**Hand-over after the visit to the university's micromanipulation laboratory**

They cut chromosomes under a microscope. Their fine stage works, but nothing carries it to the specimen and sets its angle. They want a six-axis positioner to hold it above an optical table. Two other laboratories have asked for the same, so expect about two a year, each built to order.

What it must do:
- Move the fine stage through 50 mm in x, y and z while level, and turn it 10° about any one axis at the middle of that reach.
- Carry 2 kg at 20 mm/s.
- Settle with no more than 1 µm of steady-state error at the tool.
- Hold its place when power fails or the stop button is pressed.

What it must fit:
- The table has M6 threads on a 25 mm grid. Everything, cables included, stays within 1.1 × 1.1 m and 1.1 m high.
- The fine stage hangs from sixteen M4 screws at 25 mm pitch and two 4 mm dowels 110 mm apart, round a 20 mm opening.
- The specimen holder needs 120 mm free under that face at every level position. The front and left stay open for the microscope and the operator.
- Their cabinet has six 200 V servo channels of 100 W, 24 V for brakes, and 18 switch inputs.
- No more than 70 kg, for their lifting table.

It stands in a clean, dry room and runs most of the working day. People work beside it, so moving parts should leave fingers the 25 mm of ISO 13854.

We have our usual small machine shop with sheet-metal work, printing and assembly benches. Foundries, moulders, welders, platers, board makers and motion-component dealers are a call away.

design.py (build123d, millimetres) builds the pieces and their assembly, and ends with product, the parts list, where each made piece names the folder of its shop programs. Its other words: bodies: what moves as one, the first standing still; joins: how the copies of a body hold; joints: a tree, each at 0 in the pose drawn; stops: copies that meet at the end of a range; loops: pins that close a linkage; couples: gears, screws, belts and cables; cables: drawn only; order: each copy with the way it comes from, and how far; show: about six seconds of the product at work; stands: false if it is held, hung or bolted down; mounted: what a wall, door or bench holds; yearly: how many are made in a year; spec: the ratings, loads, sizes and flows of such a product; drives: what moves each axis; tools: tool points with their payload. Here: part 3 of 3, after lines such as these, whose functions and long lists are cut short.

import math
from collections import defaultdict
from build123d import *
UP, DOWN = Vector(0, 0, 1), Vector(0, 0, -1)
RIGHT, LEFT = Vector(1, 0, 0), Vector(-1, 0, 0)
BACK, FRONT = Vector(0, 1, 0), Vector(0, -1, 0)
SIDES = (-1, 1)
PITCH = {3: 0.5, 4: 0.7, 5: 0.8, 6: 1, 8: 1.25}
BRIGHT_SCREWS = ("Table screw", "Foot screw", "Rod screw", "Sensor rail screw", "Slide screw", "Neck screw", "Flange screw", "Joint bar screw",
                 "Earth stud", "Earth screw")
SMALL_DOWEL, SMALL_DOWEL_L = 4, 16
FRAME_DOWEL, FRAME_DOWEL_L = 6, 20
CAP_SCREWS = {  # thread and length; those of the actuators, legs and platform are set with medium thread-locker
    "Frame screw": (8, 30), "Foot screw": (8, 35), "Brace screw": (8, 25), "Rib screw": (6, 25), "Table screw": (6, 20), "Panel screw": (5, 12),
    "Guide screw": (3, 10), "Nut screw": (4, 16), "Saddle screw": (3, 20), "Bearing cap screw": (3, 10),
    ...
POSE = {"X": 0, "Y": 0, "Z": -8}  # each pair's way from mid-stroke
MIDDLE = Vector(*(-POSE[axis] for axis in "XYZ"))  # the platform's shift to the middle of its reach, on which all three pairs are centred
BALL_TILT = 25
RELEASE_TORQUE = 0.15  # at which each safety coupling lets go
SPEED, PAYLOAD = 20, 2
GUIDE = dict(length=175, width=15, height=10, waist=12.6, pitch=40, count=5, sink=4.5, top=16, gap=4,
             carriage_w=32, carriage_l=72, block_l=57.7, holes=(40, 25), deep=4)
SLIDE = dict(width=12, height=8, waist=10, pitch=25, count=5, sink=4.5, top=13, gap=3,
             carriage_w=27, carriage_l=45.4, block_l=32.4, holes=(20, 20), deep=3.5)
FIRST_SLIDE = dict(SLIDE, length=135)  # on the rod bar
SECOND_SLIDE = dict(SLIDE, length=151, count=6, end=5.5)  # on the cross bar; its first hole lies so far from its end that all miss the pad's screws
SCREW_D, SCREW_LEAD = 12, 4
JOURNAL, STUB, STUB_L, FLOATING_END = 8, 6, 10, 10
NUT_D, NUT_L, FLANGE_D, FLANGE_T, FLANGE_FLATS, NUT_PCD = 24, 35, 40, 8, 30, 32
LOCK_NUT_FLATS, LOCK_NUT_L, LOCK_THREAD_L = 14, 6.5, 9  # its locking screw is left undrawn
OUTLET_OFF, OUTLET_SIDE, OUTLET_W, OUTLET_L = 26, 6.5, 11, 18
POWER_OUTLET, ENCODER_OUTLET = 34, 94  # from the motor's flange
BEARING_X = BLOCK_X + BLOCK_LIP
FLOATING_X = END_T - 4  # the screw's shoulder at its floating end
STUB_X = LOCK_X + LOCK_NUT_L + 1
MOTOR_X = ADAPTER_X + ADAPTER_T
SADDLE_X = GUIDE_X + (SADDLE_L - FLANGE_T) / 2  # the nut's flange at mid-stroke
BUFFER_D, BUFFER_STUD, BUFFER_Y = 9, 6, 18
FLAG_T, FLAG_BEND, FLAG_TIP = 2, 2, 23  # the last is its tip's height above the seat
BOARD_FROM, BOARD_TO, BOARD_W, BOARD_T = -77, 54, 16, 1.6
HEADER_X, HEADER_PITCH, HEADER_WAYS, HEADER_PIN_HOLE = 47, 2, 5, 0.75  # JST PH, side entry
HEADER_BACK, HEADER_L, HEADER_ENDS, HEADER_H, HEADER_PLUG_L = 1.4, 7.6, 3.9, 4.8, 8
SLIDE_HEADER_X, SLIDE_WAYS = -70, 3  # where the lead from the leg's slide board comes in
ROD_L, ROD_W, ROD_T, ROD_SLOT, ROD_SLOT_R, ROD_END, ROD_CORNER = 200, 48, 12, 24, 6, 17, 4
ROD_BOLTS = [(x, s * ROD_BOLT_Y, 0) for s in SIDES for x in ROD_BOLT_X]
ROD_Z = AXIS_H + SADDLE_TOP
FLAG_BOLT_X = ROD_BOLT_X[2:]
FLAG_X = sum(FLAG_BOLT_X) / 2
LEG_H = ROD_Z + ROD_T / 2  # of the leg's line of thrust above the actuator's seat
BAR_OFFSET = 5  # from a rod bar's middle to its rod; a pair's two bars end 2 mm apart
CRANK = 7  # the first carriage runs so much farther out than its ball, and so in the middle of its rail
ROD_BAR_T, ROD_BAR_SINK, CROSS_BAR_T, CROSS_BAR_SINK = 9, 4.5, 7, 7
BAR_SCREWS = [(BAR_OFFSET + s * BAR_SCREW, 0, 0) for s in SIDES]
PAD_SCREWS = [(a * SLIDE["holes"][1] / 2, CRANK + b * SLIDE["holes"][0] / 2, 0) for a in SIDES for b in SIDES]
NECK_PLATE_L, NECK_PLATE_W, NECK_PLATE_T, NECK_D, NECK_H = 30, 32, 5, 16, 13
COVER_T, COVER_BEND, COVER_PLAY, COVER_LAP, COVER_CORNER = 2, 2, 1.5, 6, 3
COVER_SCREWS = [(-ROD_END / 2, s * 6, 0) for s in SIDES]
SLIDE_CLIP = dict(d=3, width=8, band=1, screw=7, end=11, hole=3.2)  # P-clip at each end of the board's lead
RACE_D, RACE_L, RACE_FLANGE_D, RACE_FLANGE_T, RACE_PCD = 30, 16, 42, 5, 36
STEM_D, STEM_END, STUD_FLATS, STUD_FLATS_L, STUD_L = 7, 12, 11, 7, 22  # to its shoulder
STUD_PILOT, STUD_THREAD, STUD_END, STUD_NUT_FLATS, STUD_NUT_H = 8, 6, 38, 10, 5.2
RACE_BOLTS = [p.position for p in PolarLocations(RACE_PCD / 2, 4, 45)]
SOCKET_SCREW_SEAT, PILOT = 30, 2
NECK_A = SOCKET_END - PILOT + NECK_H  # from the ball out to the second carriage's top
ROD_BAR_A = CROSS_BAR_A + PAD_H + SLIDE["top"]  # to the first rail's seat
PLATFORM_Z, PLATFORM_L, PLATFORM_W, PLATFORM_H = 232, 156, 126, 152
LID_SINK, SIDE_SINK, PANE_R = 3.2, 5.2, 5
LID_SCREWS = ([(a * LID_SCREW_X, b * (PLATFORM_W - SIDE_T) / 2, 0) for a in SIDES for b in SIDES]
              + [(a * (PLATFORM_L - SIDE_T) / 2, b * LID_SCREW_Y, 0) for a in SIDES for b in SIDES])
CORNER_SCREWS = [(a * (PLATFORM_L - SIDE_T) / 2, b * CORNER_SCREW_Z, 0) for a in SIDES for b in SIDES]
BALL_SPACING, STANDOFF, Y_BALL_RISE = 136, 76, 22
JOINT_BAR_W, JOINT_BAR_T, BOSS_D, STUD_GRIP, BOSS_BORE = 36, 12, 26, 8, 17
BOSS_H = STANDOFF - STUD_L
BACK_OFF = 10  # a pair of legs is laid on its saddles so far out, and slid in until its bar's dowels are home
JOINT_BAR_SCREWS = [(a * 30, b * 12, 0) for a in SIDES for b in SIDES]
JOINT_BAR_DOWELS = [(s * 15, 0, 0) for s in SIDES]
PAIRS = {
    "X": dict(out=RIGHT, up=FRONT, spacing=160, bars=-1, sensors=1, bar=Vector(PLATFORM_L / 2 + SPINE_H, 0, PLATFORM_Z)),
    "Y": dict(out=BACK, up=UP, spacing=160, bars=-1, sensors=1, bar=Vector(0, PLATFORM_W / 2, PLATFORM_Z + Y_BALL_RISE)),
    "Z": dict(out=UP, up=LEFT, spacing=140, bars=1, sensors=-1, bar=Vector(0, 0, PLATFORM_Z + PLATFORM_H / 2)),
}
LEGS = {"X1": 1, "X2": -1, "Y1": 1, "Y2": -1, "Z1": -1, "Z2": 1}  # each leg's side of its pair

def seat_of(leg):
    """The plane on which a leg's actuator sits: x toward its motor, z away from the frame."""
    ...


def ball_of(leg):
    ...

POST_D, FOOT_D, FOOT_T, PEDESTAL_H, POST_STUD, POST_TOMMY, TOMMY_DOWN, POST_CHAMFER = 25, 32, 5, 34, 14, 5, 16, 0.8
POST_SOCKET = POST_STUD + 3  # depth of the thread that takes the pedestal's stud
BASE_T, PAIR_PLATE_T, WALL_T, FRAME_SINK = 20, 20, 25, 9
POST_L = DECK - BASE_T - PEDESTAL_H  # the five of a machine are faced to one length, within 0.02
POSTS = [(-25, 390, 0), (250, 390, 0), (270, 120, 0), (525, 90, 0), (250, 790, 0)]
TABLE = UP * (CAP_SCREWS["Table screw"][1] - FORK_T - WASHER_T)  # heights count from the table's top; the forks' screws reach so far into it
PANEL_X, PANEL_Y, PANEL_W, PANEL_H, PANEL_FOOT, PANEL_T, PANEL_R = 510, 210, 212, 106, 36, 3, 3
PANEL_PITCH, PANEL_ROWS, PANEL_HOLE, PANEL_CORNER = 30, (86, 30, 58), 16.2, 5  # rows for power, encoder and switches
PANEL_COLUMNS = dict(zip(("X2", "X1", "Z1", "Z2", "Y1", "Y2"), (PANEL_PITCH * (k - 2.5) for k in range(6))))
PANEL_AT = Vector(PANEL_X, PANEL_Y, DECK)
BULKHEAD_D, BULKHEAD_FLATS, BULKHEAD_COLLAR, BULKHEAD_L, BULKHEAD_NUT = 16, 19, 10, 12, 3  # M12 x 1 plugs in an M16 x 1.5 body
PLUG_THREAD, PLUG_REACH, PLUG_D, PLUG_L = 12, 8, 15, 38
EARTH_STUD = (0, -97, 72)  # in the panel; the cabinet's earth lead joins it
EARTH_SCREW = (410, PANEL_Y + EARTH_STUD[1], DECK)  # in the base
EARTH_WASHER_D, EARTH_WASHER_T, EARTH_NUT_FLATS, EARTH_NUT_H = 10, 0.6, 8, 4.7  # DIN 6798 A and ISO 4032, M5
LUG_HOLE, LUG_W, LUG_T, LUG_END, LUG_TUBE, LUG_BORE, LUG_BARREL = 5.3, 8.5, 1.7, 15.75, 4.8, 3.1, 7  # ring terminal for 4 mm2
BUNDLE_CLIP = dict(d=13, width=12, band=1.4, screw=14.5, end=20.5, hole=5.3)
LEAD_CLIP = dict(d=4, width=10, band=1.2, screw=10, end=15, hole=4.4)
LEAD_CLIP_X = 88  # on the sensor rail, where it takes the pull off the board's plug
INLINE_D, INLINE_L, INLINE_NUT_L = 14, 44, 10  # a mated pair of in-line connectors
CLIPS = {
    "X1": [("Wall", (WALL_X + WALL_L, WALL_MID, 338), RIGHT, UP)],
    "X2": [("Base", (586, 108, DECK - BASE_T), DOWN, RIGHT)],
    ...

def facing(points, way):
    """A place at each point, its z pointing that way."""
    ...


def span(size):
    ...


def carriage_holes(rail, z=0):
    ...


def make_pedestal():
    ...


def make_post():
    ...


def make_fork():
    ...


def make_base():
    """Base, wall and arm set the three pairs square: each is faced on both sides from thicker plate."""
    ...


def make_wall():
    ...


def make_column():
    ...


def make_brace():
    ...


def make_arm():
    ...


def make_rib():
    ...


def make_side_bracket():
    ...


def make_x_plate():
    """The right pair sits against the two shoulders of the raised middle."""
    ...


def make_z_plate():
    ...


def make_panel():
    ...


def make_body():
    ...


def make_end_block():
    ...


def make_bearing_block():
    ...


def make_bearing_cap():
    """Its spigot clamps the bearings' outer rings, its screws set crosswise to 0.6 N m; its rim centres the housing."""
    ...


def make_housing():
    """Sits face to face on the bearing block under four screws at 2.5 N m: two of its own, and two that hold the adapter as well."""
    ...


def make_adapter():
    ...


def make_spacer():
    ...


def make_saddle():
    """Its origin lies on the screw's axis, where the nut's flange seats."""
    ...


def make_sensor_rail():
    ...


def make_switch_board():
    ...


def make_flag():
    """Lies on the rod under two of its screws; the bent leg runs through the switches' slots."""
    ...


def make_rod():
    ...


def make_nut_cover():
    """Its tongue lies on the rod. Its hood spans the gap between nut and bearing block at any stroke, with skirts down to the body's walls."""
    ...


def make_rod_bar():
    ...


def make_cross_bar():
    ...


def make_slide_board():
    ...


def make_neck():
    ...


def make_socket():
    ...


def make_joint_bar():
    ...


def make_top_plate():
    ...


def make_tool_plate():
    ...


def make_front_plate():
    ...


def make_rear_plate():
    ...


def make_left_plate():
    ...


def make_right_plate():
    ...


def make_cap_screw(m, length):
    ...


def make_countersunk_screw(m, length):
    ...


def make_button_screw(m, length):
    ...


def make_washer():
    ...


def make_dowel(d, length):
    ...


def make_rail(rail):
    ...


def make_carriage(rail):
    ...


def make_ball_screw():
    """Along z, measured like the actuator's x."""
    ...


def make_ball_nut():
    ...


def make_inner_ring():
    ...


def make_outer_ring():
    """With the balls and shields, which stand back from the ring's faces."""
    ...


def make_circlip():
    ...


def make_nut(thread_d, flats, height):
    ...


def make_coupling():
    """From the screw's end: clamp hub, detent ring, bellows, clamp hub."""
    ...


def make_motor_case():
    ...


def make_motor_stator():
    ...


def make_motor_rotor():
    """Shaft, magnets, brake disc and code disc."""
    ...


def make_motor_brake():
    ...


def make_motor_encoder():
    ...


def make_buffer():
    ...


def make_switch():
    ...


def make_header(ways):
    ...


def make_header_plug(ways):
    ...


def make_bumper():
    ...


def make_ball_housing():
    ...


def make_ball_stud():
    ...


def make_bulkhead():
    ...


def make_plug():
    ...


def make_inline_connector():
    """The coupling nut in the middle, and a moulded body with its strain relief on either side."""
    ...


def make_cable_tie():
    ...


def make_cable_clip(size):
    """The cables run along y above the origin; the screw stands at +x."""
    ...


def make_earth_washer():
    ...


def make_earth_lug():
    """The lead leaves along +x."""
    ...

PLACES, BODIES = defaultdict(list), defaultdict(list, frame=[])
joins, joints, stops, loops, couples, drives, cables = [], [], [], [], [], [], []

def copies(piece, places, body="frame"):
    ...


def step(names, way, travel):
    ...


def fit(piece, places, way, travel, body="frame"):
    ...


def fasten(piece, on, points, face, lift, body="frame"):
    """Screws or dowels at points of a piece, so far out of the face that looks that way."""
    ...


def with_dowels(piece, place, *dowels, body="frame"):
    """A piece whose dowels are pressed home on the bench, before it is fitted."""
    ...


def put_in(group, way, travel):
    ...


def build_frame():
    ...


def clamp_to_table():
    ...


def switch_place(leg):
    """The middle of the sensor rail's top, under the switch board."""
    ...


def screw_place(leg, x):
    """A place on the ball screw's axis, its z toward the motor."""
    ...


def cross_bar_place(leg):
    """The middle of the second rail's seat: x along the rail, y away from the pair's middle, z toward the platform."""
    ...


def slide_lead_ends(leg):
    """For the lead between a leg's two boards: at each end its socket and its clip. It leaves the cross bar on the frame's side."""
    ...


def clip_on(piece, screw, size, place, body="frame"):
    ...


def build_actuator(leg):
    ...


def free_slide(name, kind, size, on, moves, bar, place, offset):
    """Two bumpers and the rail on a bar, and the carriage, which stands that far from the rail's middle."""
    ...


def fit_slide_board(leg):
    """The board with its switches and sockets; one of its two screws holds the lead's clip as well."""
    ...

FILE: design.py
def build_leg(leg):
    """The leg as it is built on the bench, and the steps that screw it to its saddle."""
    seat, side, outward = seat_of(leg), PAIRS[leg[0]]["sensors"], LEGS[leg]
    on, inward, up, ball = seat.location, -seat.x_dir, seat.z_dir, seat.to_local_coords(ball_of(leg))
    rod, cross, socket = f"{leg} rod", f"{leg} cross", f"{leg} socket"
    short_end = -outward * PAIRS[leg[0]]["bars"]
    rod_at = on * Pos(SADDLE_X + POSE[leg[0]], 0, ROD_Z)
    first = on * Plane((ball.X + ROD_BAR_A, -short_end * BAR_OFFSET, LEG_H), BACK * short_end, LEFT).location
    second, joint = cross_bar_place(leg), on * Plane(ball, UP * outward, LEFT).location
    rod_bar, cross_bar = copies("Rod bar", [first], rod), copies("Cross bar", [second], cross)
    housing, stud = copies("Ball housing", [joint], socket), copies("Ball stud", [joint], "platform")
    steps = [
        {"put": copies("Push rod", [rod_at], rod)},
        step(rod_bar, inward, 10),
        fasten("Bar screw", first, BAR_SCREWS, UP, -ROD_BAR_SINK, rod),
        *free_slide(f"{leg} first slide", "Long slide", FIRST_SLIDE, rod, cross, rod_bar, first, (ball.Y + outward * CRANK) * short_end + BAR_OFFSET),
        *put_in({"group": f"{leg} cross bar", "steps": [{"put": cross_bar}, *fit_slide_board(leg)]}, inward, 10),
        fasten("Pad screw", second, PAD_SCREWS, UP, -CROSS_BAR_SINK, cross),
        *free_slide(f"{leg} second slide", "Slide", SECOND_SLIDE, cross, socket, cross_bar, second, (ball.Z - LEG_H) * outward),
        fit("Neck", [joint * Pos(Z=-NECK_A)], inward, 20, socket),
        fasten("Neck screw", joint, carriage_holes(SLIDE, -NECK_A), UP, NECK_PLATE_T, socket),
        fit("Socket", [joint], inward, 10, socket),
        fasten("Socket screw", joint, [(0, 0, 0)], UP, -SOCKET_SCREW_SEAT, socket),
        step(housing + stud, inward, 20),
        fasten("Flange screw", joint, RACE_BOLTS, UP, RACE_FLANGE_T, socket),
    ]
    if leg == "Z1":
        joints.append({"name": "Z1 ball", "type": "ball", "on": socket, "moves": "platform", "at": TABLE + ball_of(leg), "axis": inward, "range": [-BALL_TILT, BALL_TILT]})
    else:
        loops.append({"between": [socket, "platform"], "type": "ball", "at": TABLE + ball_of(leg), "axis": inward})
    under_flag = lambda x, y: x in FLAG_BOLT_X and y * side > 0
    return {"group": f"{leg} leg", "steps": steps}, [
        fit("Flag", [rod_at * Pos(FLAG_X, 0, ROD_T) * Rot(Z=90 - 90 * side)], up, 45, rod),
        fasten("Rod screw", rod_at, [(x, y, FLAG_T * under_flag(x, y)) for x, y, _ in ROD_BOLTS], UP, ROD_T, rod),
        fit("Nut cover", [rod_at * Pos(Z=ROD_T)], up, 30, rod),
        fasten("Cover screw", rod_at * Pos(Z=ROD_T), COVER_SCREWS, UP, COVER_T, rod)]


def build_pair(axis):
    """Joins two legs by their bar on the bench and fits them; gives the bar's screws apart, as they follow its dowels into the platform."""
    out, up = PAIRS[axis]["out"], PAIRS[axis]["up"]
    place = Plane(PAIRS[axis]["bar"], up.cross(out), out).location
    legs, fixings = zip(*[build_leg(leg) for leg in LEGS if leg[0] == axis])
    pair = with_dowels("Joint bar", place, fasten("Dowel", place, JOINT_BAR_DOWELS, DOWN, -SMALL_DOWEL_L / 2, "platform"), body="platform")
    pair["steps"] += [s for leg in legs for s in put_in(leg, out, 20)]
    pair["steps"].append(fasten("Stud nut", place, [(s * BALL_SPACING / 2, 0, BOSS_H) for s in SIDES], DOWN, STUD_GRIP, "platform"))
    steps = [{**pair, "group": f"{axis} pair"}, {"put": [f"@{axis} pair"], "path": [out * BACK_OFF, up * 20]}, *fixings[0], *fixings[1]]
    return steps, fasten("Joint bar screw", place, JOINT_BAR_SCREWS, UP, JOINT_BAR_T, "platform")


def build_platform():
    def plate(name, face, reach, along):
        place = Plane(UP * PLATFORM_Z + face * reach / 2, along, face).location
        return place, fit(f"{name} plate", [place], face, 20, "platform")

    bottom, top = plate("Tool", DOWN, PLATFORM_H, RIGHT), plate("Top", UP, PLATFORM_H, RIGHT)
    ends = plate("Left", LEFT, PLATFORM_L, FRONT), plate("Right", RIGHT, PLATFORM_L, BACK)
    sides = plate("Front", FRONT, PLATFORM_W, RIGHT), plate("Rear", BACK, PLATFORM_W, LEFT)
    box = [{"put": bottom[1]["put"]}, *[put for _, put in (*ends, *sides, top)],
           *[fasten("Platform screw", place, CORNER_SCREWS, UP, -SIDE_SINK, "platform") for place, _ in sides],
           *[fasten("Platform screw", place, LID_SCREWS, UP, -LID_SINK, "platform") for place, _ in (bottom, top)]]
    (x_pair, x_screws), (y_pair, y_screws), (z_pair, z_screws) = map(build_pair, "XYZ")
    # The box is lifted onto the vertical pair's dowels. There it floats on the free slides, and so meets the other two pairs without strain.
    return [*z_pair, {"group": "box", "steps": box}, {"put": ["@box"], "path": [DOWN * BACK_OFF, FRONT * 200]}, z_screws,
            *x_pair, x_screws, *y_pair, y_screws]


def clip_places(leg):
    return [Plane(Vector(at) + way * BUNDLE_CLIP["screw"], -way, face).location for _, at, face, way in CLIPS[leg]]


def lead_clip_place(leg):
    side = PAIRS[leg[0]]["sensors"]
    return switch_place(leg) * Pos(LEAD_CLIP_X, side * LEAD_CLIP["screw"]) * Rot(Z=-90 * side)


STUD_SEAT = Plane(PANEL_AT + EARTH_STUD + LEFT * PANEL_T, DOWN, LEFT).location
LUG_PLACES = [STUD_SEAT * Pos(Z=EARTH_WASHER_T + EARTH_NUT_H), Pos(EARTH_SCREW) * Pos(Z=EARTH_WASHER_T)]


def fit_earth():
    """The serrated washers bite through the anodising of panel and base."""
    on_stud, on_base = LUG_PLACES
    clamp = Pos(Z=LUG_T + EARTH_WASHER_T)
    return [fasten("Earth stud", Pos(PANEL_AT), [EARTH_STUD], RIGHT, 0),
            *[fit(piece, [place], LEFT, 25) for piece, place in (
                ("Earth washer", STUD_SEAT), ("Earth nut", STUD_SEAT * Pos(Z=EARTH_WASHER_T)), ("Earth terminal", on_stud),
                ("Earth washer", on_stud * Pos(Z=LUG_T)), ("Earth nut", on_stud * clamp))],
            *[fit(piece, [place], UP, 25) for piece, place in (
                ("Earth washer", Pos(EARTH_SCREW)), ("Earth terminal", on_base), ("Earth washer", on_base * Pos(Z=LUG_T)), ("Earth screw", on_base * clamp))]]


def finish_wiring():
    steps = [s for leg in LEGS for s in clip_on("Lead clip", "Lead clip screw", LEAD_CLIP, lead_clip_place(leg))]
    steps += [s for leg in LEGS for place in clip_places(leg) for s in clip_on("Cable clip", "Clip screw", BUNDLE_CLIP, place)]
    return steps + [fasten(f"{lead} plug", Pos(PANEL_AT), [(0, y, z) for y in PANEL_COLUMNS.values()], RIGHT, BULKHEAD_COLLAR)
                    for lead, z in zip(("Power", "Encoder", "Switch"), PANEL_ROWS)]


# ================================================================ cables
# Each axis has three leads, which run as one bundle to the connector panel. Diameter, and place in the bundle:
LEADS = {"power": (6, (3.1, -1.2)), "encoder": (6, (-3.1, -1.2)), "switch": (4, (0, 3.6))}
LAY = {"X": (RIGHT, -1), "Y": (BACK, 1), "Z": (UP, 1)}  # where a bundle begins: the power lead's side, and the hand of its lay

# A bundle's way: x, y, z and how loosely its leads lie there, or the number of one of its clips
ROUTES = {
    "X1": [0, (621, 133, 356, 1.4), (648, 171, 320, 2.8)],
    "X2": [0, (616, 149, 157, 1.1), (706, 142, 66, 1.5), (760, 152, 24, 1), (794, 180, 36, 1), (774, 198, 86, 1), (705, 185, 165, 1.5),
           (660, 150, 232, 1.3)],
    "Y1": [(-80, 562, 202, 1.5), (-3, 580, 198, 1.4), (80, 586, 201, 1), (158, 583, 232, 1), (250, 590, 226, 1), 0, 1, (570, 352, 224, 1.1),
           (650, 357, 244, 1.3), (692, 305, 263, 1.5)],
    "Y2": [(87, 560, 206, 1.7), (161, 571, 229, 1), (241, 571, 222, 1.2), 0, 1, (535, 331, 226, 1.4), (626, 346, 245, 1.2), (664, 306, 265, 2.8)],
    "Z1": [0, (148, -6, 780, 2.4), (210, 22, 748, 2.6), (262, 50, 675, 2.4), (305, 64, 602, 1.4), (366, 66, 544, 1), (450, 68, 520, 1), 1,
           (608, 76, 496, 1), (666, 80, 464, 1.1), (716, 82, 398, 1), (737, 88, 335, 1.4), (733, 104, 276, 1.4), (703, 141, 238, 1.6),
           (655, 179, 246, 1.5)],
    "Z2": [0, (135, 98, 788, 2.4), (194, 82, 738, 2.4), (251, 80, 662, 2.2), (312, 90, 584, 1.3), (380, 100, 536, 1), (465, 101, 520, 1), 1,
           (640, 104, 492, 1), (696, 109, 450, 1.5), (738, 112, 384, 2), (758, 121, 316, 1.4), (745, 152, 253, 2.1), (702, 199, 220, 2),
           (650, 223, 245, 2.8)],
}
INLINE_AT = {"encoder": 1, "power": 2}  # the vertical pair's motor leads are lengthened at these points of their way
TIE_AT = 10  # the point at which Z1's loop is tied
# From the motor or the switch board to the bundle, in the actuator's x, y and z
TAILS = {
    "X": {"power": [], "encoder": [(290, 29, 42)], "switch": [(238, 41, 9)]},
    "Y": {"power": [(250, 29, 14)], "encoder": [(296, 29, 39), (255, 41, 18)], "switch": [(221, 37, 12)]},
    "Z": {"power": [(259, 33, 31), (228, 38, 22)], "encoder": [(308, 35, 46), (258, 43, 52), (220, 39, 27)], "switch": [(216, -43, 2), (213, -28, -32)]},
}
PLUG_END = Pos(HEADER_PLUG_L + 1, 0, HEADER_H / 2 + 0.3)  # where a lead leaves its board plug
# A slide board's lead hangs in a loop between the cross bar and the actuator, long enough for every stroke. The loop's crown,
# in the actuator's x, outward and z: where the sensor rail lies on the pair's outside (1), and on its inside (-1)
SLIDE_LOOPS = {1: (-70, 74, 12), -1: (-68, 68, 12)}


def bundle(leg):
    """Points along a bundle's middle, each with its direction and looseness."""
    clips = [Plane(place * Pos(Z=BUNDLE_CLIP["d"] / 2 + BUNDLE_CLIP["band"])) for place in clip_places(leg)]
    points = [clips[p].origin if isinstance(p, int) else Vector(p[:3]) for p in ROUTES[leg]]
    around = [screw_place(leg, MOTOR_X).position, *points, PANEL_AT + (100, PANEL_COLUMNS[leg], PANEL_H / 2)]
    for k, p in enumerate(ROUTES[leg]):
        way = ((around[k + 2] - points[k]).normalized() + (points[k] - around[k]).normalized()).normalized()
        if isinstance(p, int):
            way = clips[p].y_dir * math.copysign(1, clips[p].y_dir.dot(way))
        yield points[k], way, 1 if isinstance(p, int) else p[3]


def lead_way(leg, lead, row):
    """A lead's points and directions, from its motor or board to its plug."""
    seat, (d, (u, v)) = seat_of(leg), LEADS[lead]
    if lead == "switch":
        start, heading = (switch_place(leg) * Pos(HEADER_X, 0, BOARD_T) * PLUG_END).position, seat.x_dir
        clip = (lead_clip_place(leg) * Pos(Z=d / 2 + LEAD_CLIP["band"])).position
        held = [[clip + heading * end, heading] for end in span(LEAD_CLIP["width"])]
        middle = list(bundle(leg))[leg[0] == "Z":]
    else:
        side, outlet_x = (-1, POWER_OUTLET) if lead == "power" else (1, ENCODER_OUTLET)
        start, heading = (screw_place(leg, MOTOR_X + outlet_x) * Pos(OUTLET_OFF, side * OUTLET_SIDE)).position, -seat.x_dir
        held, middle = [], list(bundle(leg))
    points, (sideways, hand) = [[start, heading], *held, *[[seat.from_local_coords(p)] for p in TAILS[leg[0]][lead]]], LAY[leg[0]]
    for at, way, loose in middle:
        sideways = (sideways - way * sideways.dot(way)).normalized()
        points.append([at + (sideways * u + way.cross(sideways) * v * hand) * loose, way])
    points.append([PANEL_AT + (BULKHEAD_COLLAR + PLUG_L, PANEL_COLUMNS[leg], row), LEFT])
    for k, point in enumerate(points):
        if len(point) == 1:
            point.append(((points[k + 1][0] - point[0]).normalized() + (point[0] - points[k - 1][0]).normalized()).normalized())
    return points


def lay_lead(leg, lead, row):
    """Lists a lead's cable, or the two cables and the connector between them."""
    points = lead_way(leg, lead, row)
    runs, steps = [points], []
    if leg[0] == "Z" and lead in INLINE_AT:
        k = 1 + len(TAILS["Z"][lead]) + INLINE_AT[lead]
        at, way = points[k]
        runs = [[*points[:k], [at - way * INLINE_L / 2, way]], [[at + way * INLINE_L / 2, way], *points[k + 1:]]]
        steps = [fit(f"{lead.capitalize()} connector", facing([at], way), UP, 20)]
    cables.extend({"d": LEADS[lead][0], "finish": "black rubber", "through": [["frame", TABLE + at, way] for at, way in run]} for run in runs)
    return steps


def lay_cables():
    at, way, _ = list(bundle("Z1"))[TIE_AT]
    steps = [s for leg in LEGS for lead, row in zip(LEADS, PANEL_ROWS) for s in lay_lead(leg, lead, row)]
    return steps + [{"put": copies("Cable tie", [Plane(at, FRONT.cross(way), way).location]), "in_place": "tied"}]


def slide_lead(leg):
    seat, outward, runs = seat_of(leg), LEGS[leg], []
    for (socket, clip), body in zip(slide_lead_ends(leg), (f"{leg} cross", "frame")):
        way, held = Plane(socket).x_dir, (clip * Pos(Z=SLIDE_CLIP["d"] / 2 + SLIDE_CLIP["band"])).position
        runs.append([(body, at, way) for at in ((socket * PLUG_END).position, *[held + way * end for end in span(SLIDE_CLIP["width"])])])
    x, y, z = SLIDE_LOOPS[outward * PAIRS[leg[0]]["sensors"]]
    points = [*runs[0], (f"{leg} rod", seat.from_local_coords((x, y * outward, z)), seat.x_dir), *[(body, at, -way) for body, at, way in reversed(runs[1])]]
    return {"d": SLIDE_CLIP["d"], "finish": "black rubber", "through": [[body, TABLE + at, way] for body, at, way in points]}


def earth_lead():
    ends = [Plane(place * Pos(LUG_END, 0, LUG_TUBE / 2)) for place in LUG_PLACES]
    return {"d": 4.2, "finish": "#8fae1b plastic", "through": [["frame", TABLE + end.origin, end.x_dir * way] for end, way in zip(ends, (1, -1))]}


order = [*build_frame(), *fit_earth(), *clamp_to_table(), *[s for leg in LEGS for s in build_actuator(leg)],
         *build_platform(), *lay_cables(), *finish_wiring()]

if __name__ == "__main__":
    def placed(name, piece):
        return [place * piece for place in PLACES[name]]

    cap_screws = {size: make_cap_screw(*size) for size in set(CAP_SCREWS.values())}
    screws = lambda name: placed(name, cap_screws[CAP_SCREWS[name]])
    inner_ring, outer_ring, slide_carriage = make_inner_ring(), make_outer_ring(), make_carriage(SLIDE)
    bulkhead, plug, inline = make_bulkhead(), make_plug(), make_inline_connector()
    assembly = Compound(children=[
        *placed("Base", make_base()),  # Base
        *placed("Wall", make_wall()),  # Wall
        *placed("Column", make_column()),  # Column
        *placed("Brace", make_brace()),  # Brace
        *placed("Arm", make_arm()),  # Arm
        *placed("Arm rib", make_rib()),  # Arm rib
        *placed("Side bracket", make_side_bracket()),  # Side bracket
        *placed("X plate", make_x_plate()),  # X plate
        *placed("Z plate", make_z_plate()),  # Z plate
        *placed("Connector panel", make_panel()),  # Connector panel
        *placed("Post", make_post()),  # Post
        *placed("Pedestal", make_pedestal()),  # Pedestal
        *placed("Clamping fork", make_fork()),  # Clamping fork
        *placed("Actuator body", make_body()),  # Actuator body
        *placed("End block", make_end_block()),  # End block
        *placed("Bearing block", make_bearing_block()),  # Bearing block
        *placed("Bearing cap", make_bearing_cap()),  # Bearing cap
        *placed("Coupling housing", make_housing()),  # Coupling housing
        *placed("Motor adapter", make_adapter()),  # Motor adapter
        *placed("Bearing spacer", make_spacer()),  # Bearing spacer
        *placed("Saddle", make_saddle()),  # Saddle
        *placed("Sensor rail", make_sensor_rail()),  # Sensor rail
        *placed("Switch board", make_switch_board()),  # Switch board
        *placed("Flag", make_flag()),  # Flag
        *placed("Push rod", make_rod()),  # Push rod
        *placed("Nut cover", make_nut_cover()),  # Nut cover
        *placed("Rod bar", make_rod_bar()),  # Rod bar
        *placed("Cross bar", make_cross_bar()),  # Cross bar
        *placed("Slide board", make_slide_board()),  # Slide board
        *placed("Neck", make_neck()),  # Neck
        *placed("Socket", make_socket()),  # Socket
        *placed("Joint bar", make_joint_bar()),  # Joint bar
        *placed("Top plate", make_top_plate()),  # Top plate
        *placed("Tool plate", make_tool_plate()),  # Tool plate
        *placed("Front plate", make_front_plate()),  # Front plate
        *placed("Rear plate", make_rear_plate()),  # Rear plate
        *placed("Left plate", make_left_plate()),  # Left plate
        *placed("Right plate", make_right_plate()),  # Right plate
        *placed("Guide rail", make_rail(GUIDE)),  # Guide rail
        *placed("Guide carriage", make_carriage(GUIDE)),  # Guide carriage
        *placed("Long slide rail", make_rail(FIRST_SLIDE)),  # Long slide rail
        *placed("Long slide carriage", slide_carriage),  # Long slide carriage
        *placed("Slide rail", make_rail(SECOND_SLIDE)),  # Slide rail
        *placed("Slide carriage", slide_carriage),  # Slide carriage
        *placed("Slide bumper", make_bumper()),  # Slide bumper
        *placed("Ball housing", make_ball_housing()),  # Ball housing
        *placed("Ball stud", make_ball_stud()),  # Ball stud
        *placed("Stud nut", make_nut(STUD_THREAD, STUD_NUT_FLATS, STUD_NUT_H)),  # Stud nut
        *placed("Ball screw", make_ball_screw()),  # Ball screw
        *placed("Ball nut", make_ball_nut()),  # Ball nut
        *placed("Thrust bearing inner ring", inner_ring),  # Thrust bearing inner ring
        *placed("Thrust bearing outer ring", outer_ring),  # Thrust bearing outer ring
        *placed("Floating bearing inner ring", inner_ring),  # Floating bearing inner ring
        *placed("Floating bearing outer ring", outer_ring),  # Floating bearing outer ring
        *placed("Circlip", make_circlip()),  # Circlip
        *placed("Lock nut", make_nut(JOURNAL, LOCK_NUT_FLATS, LOCK_NUT_L)),  # Lock nut
        *placed("Coupling", make_coupling()),  # Coupling
        *placed("Motor case", make_motor_case()),  # Motor case
        *placed("Motor stator", make_motor_stator()),  # Motor stator
        *placed("Motor rotor", make_motor_rotor()),  # Motor rotor
        *placed("Motor brake", make_motor_brake()),  # Motor brake
        *placed("Motor encoder", make_motor_encoder()),  # Motor encoder
        *placed("Buffer", make_buffer()),  # Buffer
        *placed("Slot switch", make_switch()),  # Slot switch
        *placed("Board socket", make_header(HEADER_WAYS)),  # Board socket
        *placed("Board plug", make_header_plug(HEADER_WAYS)),  # Board plug
        *placed("Slide socket", make_header(SLIDE_WAYS)),  # Slide socket
        *placed("Slide plug", make_header_plug(SLIDE_WAYS)),  # Slide plug
        *placed("Power feed-through", bulkhead),  # Power feed-through
        *placed("Encoder feed-through", bulkhead),  # Encoder feed-through
        *placed("Switch feed-through", bulkhead),  # Switch feed-through
        *placed("Feed-through nut", make_nut(BULKHEAD_D, BULKHEAD_FLATS, BULKHEAD_NUT)),  # Feed-through nut
        *placed("Power plug", plug),  # Power plug
        *placed("Encoder plug", plug),  # Encoder plug
        *placed("Switch plug", plug),  # Switch plug
        *placed("Power connector", inline),  # Power connector
        *placed("Encoder connector", inline),  # Encoder connector
        *placed("Cable tie", make_cable_tie()),  # Cable tie
        *placed("Cable clip", make_cable_clip(BUNDLE_CLIP)),  # Cable clip
        *placed("Lead clip", make_cable_clip(LEAD_CLIP)),  # Lead clip
        *placed("Slide lead clip", make_cable_clip(SLIDE_CLIP)),  # Slide lead clip
        *placed("Earth terminal", make_earth_lug()),  # Earth terminal
        *placed("Earth washer", make_earth_washer()),  # Earth washer
        *placed("Earth nut", make_nut(5, EARTH_NUT_FLATS, EARTH_NUT_H)),  # Earth nut
        *placed("Frame dowel", make_dowel(FRAME_DOWEL, FRAME_DOWEL_L)),  # Frame dowel
        *placed("Dowel", make_dowel(SMALL_DOWEL, SMALL_DOWEL_L)),  # Dowel
        *placed("Fork washer", make_washer()),  # Fork washer
        *placed("Block screw", make_countersunk_screw(4, 12)),  # Block screw
        *placed("Side screw", make_countersunk_screw(4, 10)),  # Side screw
        *placed("Board screw", make_button_screw(3, 6)),  # Board screw
        *placed("Slide board screw", make_button_screw(3, 8)),  # Slide board screw
        *placed("Cover screw", make_button_screw(3, 8)),  # Cover screw
        *placed("Clip screw", make_button_screw(5, 12)),  # Clip screw
        *placed("Lead clip screw", make_button_screw(4, 8)),  # Lead clip screw
        *screws("Frame screw"),  # Frame screw
        *screws("Foot screw"),  # Foot screw
        *screws("Brace screw"),  # Brace screw
        *screws("Rib screw"),  # Rib screw
        *screws("Table screw"),  # Table screw
        *screws("Panel screw"),  # Panel screw
        *screws("Guide screw"),  # Guide screw
        *screws("Nut screw"),  # Nut screw
        *screws("Saddle screw"),  # Saddle screw
        *screws("Bearing cap screw"),  # Bearing cap screw
        *screws("Housing screw"),  # Housing screw
        *screws("Adapter screw"),  # Adapter screw
        *screws("Motor screw"),  # Motor screw
        *screws("Sensor rail screw"),  # Sensor rail screw
        *screws("Mount screw"),  # Mount screw
        *screws("Rod screw"),  # Rod screw
        *screws("Bar screw"),  # Bar screw
        *screws("Slide screw"),  # Slide screw
        *screws("Pad screw"),  # Pad screw
        *screws("Neck screw"),  # Neck screw
        *screws("Socket screw"),  # Socket screw
        *screws("Flange screw"),  # Flange screw
        *screws("Joint bar screw"),  # Joint bar screw
        *screws("Platform screw"),  # Platform screw
        *screws("Earth stud"),  # Earth stud
        *screws("Earth screw"),  # Earth screw
    ])

ALUMINIUM, SHEET, STAINLESS, BLACK, BRIGHT = "aluminium 6061-T6", "aluminium 5052-H32", "stainless steel 304", "black anodised", "aluminium"
GUIDE_NAME = "profile rail and carriage miniature 15, extra long, 175 long, 8.4 kN, static moment 100 N m"
SLIDE_NAME = f"profile rail and carriage miniature 12, long, 151 long, first hole {SECOND_SLIDE['end']} from its end, 3.72 kN, static moment 36 N m"
LONG_SLIDE_NAME = "profile rail and carriage miniature 12, long, 135 long, 3.72 kN, static moment 36 N m"
JOINT_NAME = "preloaded rolling spherical joint, size 12, housing 30, flange 42, stud M6, tilts 30 degrees, 0.72 kN"
SCREW_NAME = "ground ball screw and preloaded nut 12 x 4, C3, thread 182 long, 8.8 kN"
MOTOR_NAME = "AC servo motor 40 mm, 200 V 100 W, 0.32 N m, 3000 rpm, with 24 V holding brake and encoder of 10000 counts"
THRUST_NAME = "angular contact ball bearing 708, 8 x 22 x 7, matched"
CODINGS = {"Power": "M-coded, 6 pins, 630 V, 8 A", "Encoder": "A-coded, 12 pins, 30 V, 1.5 A", "Switch": "A-coded, 5 pins, 60 V, 4 A"}


def thread(male, d, z0, z1, at=(0, 0), pitch=None):
    return {"male": male, "d": d, "pitch": pitch or PITCH[d], "from": [*at, z0], "to": [*at, z1]}


def made(folder, material, finish, threads=()):
    return {"folder": folder, "material": material, "finish": finish, **({"threads": threads} if threads else {})}


def bought(name, material, finish, grams, threads=(), **more):
    return {"bought": name, "material": material, "finish": finish, "grams": grams, **({"threads": threads} if threads else {}), **more}


def carriage_threads(rail):
    return [thread(False, 3, rail["top"], rail["top"] - rail["deep"], p[:2]) for p in carriage_holes(rail)]


def pose(x=0, y=0, z=0, about_x=0, about_y=0, about_z=0):
    """The six drive positions for a shift and turn of the platform about its centre: each is its ball's way along its axis."""
    centre = UP * PLATFORM_Z
    move = Pos(centre + (x, y, z)) * Rot(about_x, about_y, about_z) * Pos(-centre)
    return {leg: round(((move * Pos(ball_of(leg))).position - ball_of(leg)).dot(PAIRS[leg[0]]["out"]), 2) for leg in LEGS}


product = {
    "name": "Six-axis orthogonal parallel positioner",
    "yearly": 2,
    "pieces": {
        "Base": made("base", ALUMINIUM, BLACK, [thread(False, 8, -BASE_T, 0, (x, y)) for x, y, _ in POSTS]),
        "Wall": made("wall", ALUMINIUM, BLACK),
        "Column": made("column", ALUMINIUM, BLACK),
        "Brace": made("brace", ALUMINIUM, BLACK),
        "Arm": made("arm", ALUMINIUM, BLACK),
        "Arm rib": made("rib", ALUMINIUM, BLACK),
        "Side bracket": made("side_bracket", ALUMINIUM, BLACK),
        "X plate": made("x_plate", ALUMINIUM, BLACK),
        "Z plate": made("z_plate", ALUMINIUM, BLACK),
        "Connector panel": made("panel", SHEET, BLACK),
        "Post": made("post", STAINLESS, STAINLESS, [thread(True, 8, POST_L + 2.5, POST_L + POST_STUD), thread(False, 8, 0, POST_SOCKET)]),
        "Pedestal": made("pedestal", STAINLESS, STAINLESS, [thread(True, 8, PEDESTAL_H + 2.5, PEDESTAL_H + POST_STUD)]),
        "Clamping fork": made("fork", STAINLESS, STAINLESS),
        "Actuator body": made("body", ALUMINIUM, BLACK),
        "End block": made("end_block", ALUMINIUM, BLACK),
        "Bearing block": made("bearing_block", ALUMINIUM, BLACK),
        "Bearing cap": made("bearing_cap", ALUMINIUM, BLACK),
        "Coupling housing": made("housing", ALUMINIUM, BLACK),
        "Motor adapter": made("adapter", ALUMINIUM, BRIGHT),
        "Bearing spacer": made("spacer", STAINLESS, STAINLESS),
        "Saddle": made("saddle", ALUMINIUM, BLACK),
        "Sensor rail": made("sensor_rail", ALUMINIUM, BRIGHT),
        "Switch board": made("switch_board", "FR4", "black plastic"),  # black solder mask
        "Flag": made("flag", SHEET, BLACK),
        "Push rod": made("rod", ALUMINIUM, BRIGHT),
        "Nut cover": made("nut_cover", SHEET, BLACK),
        "Rod bar": made("rod_bar", ALUMINIUM, BRIGHT),
        "Cross bar": made("cross_bar", ALUMINIUM, BRIGHT),
        "Slide board": made("slide_board", "FR4", "black plastic"),  # black solder mask
        "Neck": made("neck", ALUMINIUM, BRIGHT),
        "Socket": made("socket", ALUMINIUM, BRIGHT),
        "Joint bar": made("joint_bar", ALUMINIUM, BRIGHT),
        "Top plate": made("top_plate", ALUMINIUM, BLACK),
        "Tool plate": made("tool_plate", ALUMINIUM, BLACK),
        "Front plate": made("front_plate", ALUMINIUM, BLACK),
        "Rear plate": made("rear_plate", ALUMINIUM, BLACK),
        "Left plate": made("left_plate", ALUMINIUM, BLACK),
        "Right plate": made("right_plate", ALUMINIUM, BLACK),
        "Guide rail": bought(GUIDE_NAME, "bearing steel", "ground steel", 185),
        "Guide carriage": bought(GUIDE_NAME, "bearing steel", "ground steel", 120, carriage_threads(GUIDE)),
        "Long slide rail": bought(LONG_SLIDE_NAME, "bearing steel", "ground steel", 88),
        "Long slide carriage": bought(LONG_SLIDE_NAME, "bearing steel", "ground steel", 54, carriage_threads(SLIDE)),
        "Slide rail": bought(SLIDE_NAME, "bearing steel", "ground steel", 98),
        "Slide carriage": bought(SLIDE_NAME, "bearing steel", "ground steel", 54, carriage_threads(SLIDE)),
        "Slide bumper": bought("self-adhesive polyurethane bumper 16 x 10 x 2, 90 Shore A", "polyurethane rubber", "black rubber", 0.4),
        "Ball housing": bought(JOINT_NAME, "bearing steel", "bright steel", 116),
        "Ball stud": bought(JOINT_NAME, "bearing steel", "bright steel", 40, [thread(True, STUD_THREAD, STUD_L + PILOT, STUD_END)]),
        "Stud nut": {"bought": "ISO4032 M6"},
        "Ball screw": bought(SCREW_NAME, "bearing steel", "bright steel", 160, [thread(True, SCREW_D, FLOATING_X, BEARING_X, pitch=SCREW_LEAD),
                                                                                thread(True, JOURNAL, STUB_X - LOCK_THREAD_L, STUB_X, pitch=1)]),
        "Ball nut": bought(SCREW_NAME, "bearing steel", "grey steel", 116, [thread(False, SCREW_D, FLANGE_T - NUT_L, FLANGE_T, pitch=SCREW_LEAD)]),
        "Thrust bearing inner ring": bought(THRUST_NAME, "bearing steel", "bright steel", 4),
        "Thrust bearing outer ring": bought(THRUST_NAME, "bearing steel", "bright steel", 8),
        "Floating bearing inner ring": {"bought": "BEARING 608"},
        "Floating bearing outer ring": {"bought": "BEARING 608"},
        "Circlip": bought("shaft circlip DIN 471 8 x 0.8, groove 7.6 x 0.9", "spring steel", "blackened spring steel", 0.24, flexible=True),
        "Lock nut": bought("bearing lock nut M8 x 1, 14 across flats, with its locking screw and brass pad", "steel", "blackened steel", 6, [thread(False, JOURNAL, 0, LOCK_NUT_L, pitch=1)]),
        "Coupling": bought(f"backlash-free ball-detent safety coupling with bellows and clamp hubs 23 x 42, bores 6 and 8, set to {RELEASE_TORQUE} N m", "aluminium", "aluminium", 35),
        "Motor case": bought(MOTOR_NAME, "aluminium", "black paint", 125),
        "Motor stator": bought(MOTOR_NAME, "electrical steel", "copper", 185),
        "Motor rotor": bought(MOTOR_NAME, "steel", "bright steel", 130),
        "Motor brake": bought(MOTOR_NAME, "steel", "black paint", 200),
        "Motor encoder": bought(MOTOR_NAME, "pa66", "#24100e plastic", 40),
        "Buffer": bought("polyurethane buffer 9 x 7 on a steel stud M4 x 6", "polyurethane rubber", "black rubber", 1.5, [thread(True, 4, 0, -BUFFER_STUD)]),
        "Slot switch": bought("slotted optical switch ITR9608-F, 5 mm gap, 5 V, NPN output", "pc", "black plastic", 0.7),
        "Board socket": bought("JST PH header S5B-PH-K, 5 ways, side entry, 2 A", "pa66", "white plastic", 0.3),
        "Board plug": bought("JST PH plug PHR-5, 5 ways, keyed, 2 A", "pa66", "white plastic", 0.2),
        "Slide socket": bought("JST PH header S3B-PH-K, 3 ways, side entry, 2 A", "pa66", "white plastic", 0.2),
        "Slide plug": bought("JST PH plug PHR-3, 3 ways, keyed, 2 A", "pa66", "white plastic", 0.1),
        **{f"{lead} feed-through": bought(f"M12 panel feed-through, {coding}", "brass, nickel plated", "nickel", 22, [
            thread(True, BULKHEAD_D, 0, -BULKHEAD_L, pitch=1.5), thread(False, PLUG_THREAD, BULKHEAD_COLLAR, BULKHEAD_COLLAR - PLUG_REACH - 1, pitch=1)])
           for lead, coding in CODINGS.items()},
        "Feed-through nut": bought("hex lock nut M16x1.5, 19 across flats", "brass, nickel plated", "nickel", 2.8, [thread(False, BULKHEAD_D, 0, BULKHEAD_NUT, pitch=1.5)]),
        **{f"{lead} plug": bought(f"moulded M12 cable plug, keyed, {coding}", "pa66", "black plastic", 14, [thread(True, PLUG_THREAD, 0, -PLUG_REACH, pitch=1)])
           for lead, coding in CODINGS.items()},
        "Power connector": bought("in-line cable plug and socket, mated, keyed, 6 pins, 300 V, 5 A", "pa66", "black plastic", 9),
        "Encoder connector": bought("in-line cable plug and socket, mated, keyed, 12 pins, 30 V, 1.5 A", "pa66", "black plastic", 9),
        "Cable tie": bought("nylon cable tie 4.8 wide, black, cut off at its head", "pa66", "black plastic", 0.5),
        "Cable clip": bought("nylon P-clip 13 mm, 12 wide, M5, black", "pa6", "black plastic", 1.4),
        "Lead clip": bought("nylon P-clip 4 mm, 10 wide, M4, black", "pa6", "black plastic", 0.55),
        "Slide lead clip": bought("nylon P-clip 3 mm, 8 wide, M3, black", "pa6", "black plastic", 0.3),
        "Earth terminal": bought("bare ring terminal 4 mm2, M5", "copper, tinned", "tin", 1.5),
        "Earth washer": bought("serrated lock washer DIN 6798 A, M5, 5.3 x 10 x 0.6", "spring steel", "zinc steel", 0.25),
        "Earth nut": {"bought": "ISO4032 M5"},
        "Frame dowel": bought("hardened dowel pin 6 m6 x 20, steel, ISO 8734", "hardened steel", "ground steel", 4.4),
        "Dowel": bought("hardened dowel pin 4 m6 x 16, steel, ISO 8734", "hardened steel", "ground steel", 1.6),
        "Fork washer": {"bought": "ISO7089 M6"},
        "Block screw": {"bought": "ISO10642 M4x12"},
        "Side screw": {"bought": "ISO10642 M4x10"},
        "Board screw": {"bought": "ISO7380 M3x6"},
        "Slide board screw": {"bought": "ISO7380 M3x8"},
        "Cover screw": {"bought": "ISO7380 M3x8"},
        "Clip screw": {"bought": "ISO7380 M5x12"},
        "Lead clip screw": {"bought": "ISO7380 M4x8"},
        **{name: {"bought": f"ISO4762 M{m}x{length}", "finish": "zinc steel" if name in BRIGHT_SCREWS else "blackened steel"} for name, (m, length) in CAP_SCREWS.items()},
    },
    "bodies": BODIES,
    "joins": joins,
    "joints": joints,
    "stops": stops,
    "loops": loops,
    "couples": couples,
    "drives": drives,
    "tools": [{"on": "Tool plate-1", "at": TABLE + UP * (PLATFORM_Z - PLATFORM_H / 2), "payload_kg": PAYLOAD}],
    # Supply rails, all from the cabinet behind its breaker and fuses, through the connector panel; the same for X1, X2, Y1, Y2, Z1 and Z2:
    #   200 V three-phase, 0.9 A rated and 2.8 A peak: the axis's servo drive -> power lead (6 x 0.34 mm2: U, V, W, earth, brake pair) -> motor.
    #   24 V, 0.3 A: the axis's brake relay -> the power lead's brake pair -> the spring-applied brake in the motor.
    #   5 V, 0.2 A: the servo drive -> encoder lead (12 x 0.14 mm2, shielded: supply, A, B and Z pairs, three commutation lines) <- encoder.
    #   5 V, 0.12 A: the motion interface -> switch lead (5 x 0.14 mm2) <- switch board: reverse limit, home, forward limit, each through
    #   a Schmitt buffer and low while its slot is clear; the interface pulls its inputs up, so a broken lead reads as a limit.
    #   5 V, 0.05 A of that: switch board -> slide lead (3 x 0.08 mm2, highly flexible) <- slide board: three end switches in series and a buffer,
    #   through which both limit switches return. A free slide at its end, or a broken slide lead, reads as both limits at once; the home
    #   switch still reads, and the controller then only lets the drives creep toward home.
    #   Earth: each motor's case through its power lead; the frame from the panel's own stud through a green-yellow lead of 4 mm2 to the base.
    # The cabinet's stop button drops the drives' contactors and the 24 V rail, so that all six brakes close. There is no fan.
    # Brake release: beside it, a hold-to-run button for each pair feeds that pair's two brakes from the 24 V supply ahead of the stop relay,
    # through the same brake pairs. The screws can then be pushed back by hand; the platform is held by hand while the vertical pair is freed.
    "cables": [*cables, *map(slide_lead, LEGS), earth_lead()],
    "order": order,
    "show": [{"move": pose(20, 22, 28), "seconds": 1.4}, {"move": pose(-8, -6, 0), "seconds": 1.4}, {"move": pose(*MIDDLE, about_x=10), "seconds": 1},
             {"move": pose(*MIDDLE, about_y=10), "seconds": 0.8}, {"move": pose(*MIDDLE, about_z=10), "seconds": 0.8}, {"move": pose(), "seconds": 0.8}],
    "stands": False,
    "mounted": [f"{name}-{k + 1}" for name in ("Pedestal", "Clamping fork", "Table screw") for k in range(len(POSTS))],
    "spec": {
        "grams": 58000,
        "loads": [{"on": "Tool plate-1", "newtons": 10 * PAYLOAD, "way": DOWN}],
        "volts": 200, "watts": 100 * len(LEGS),
    },
}
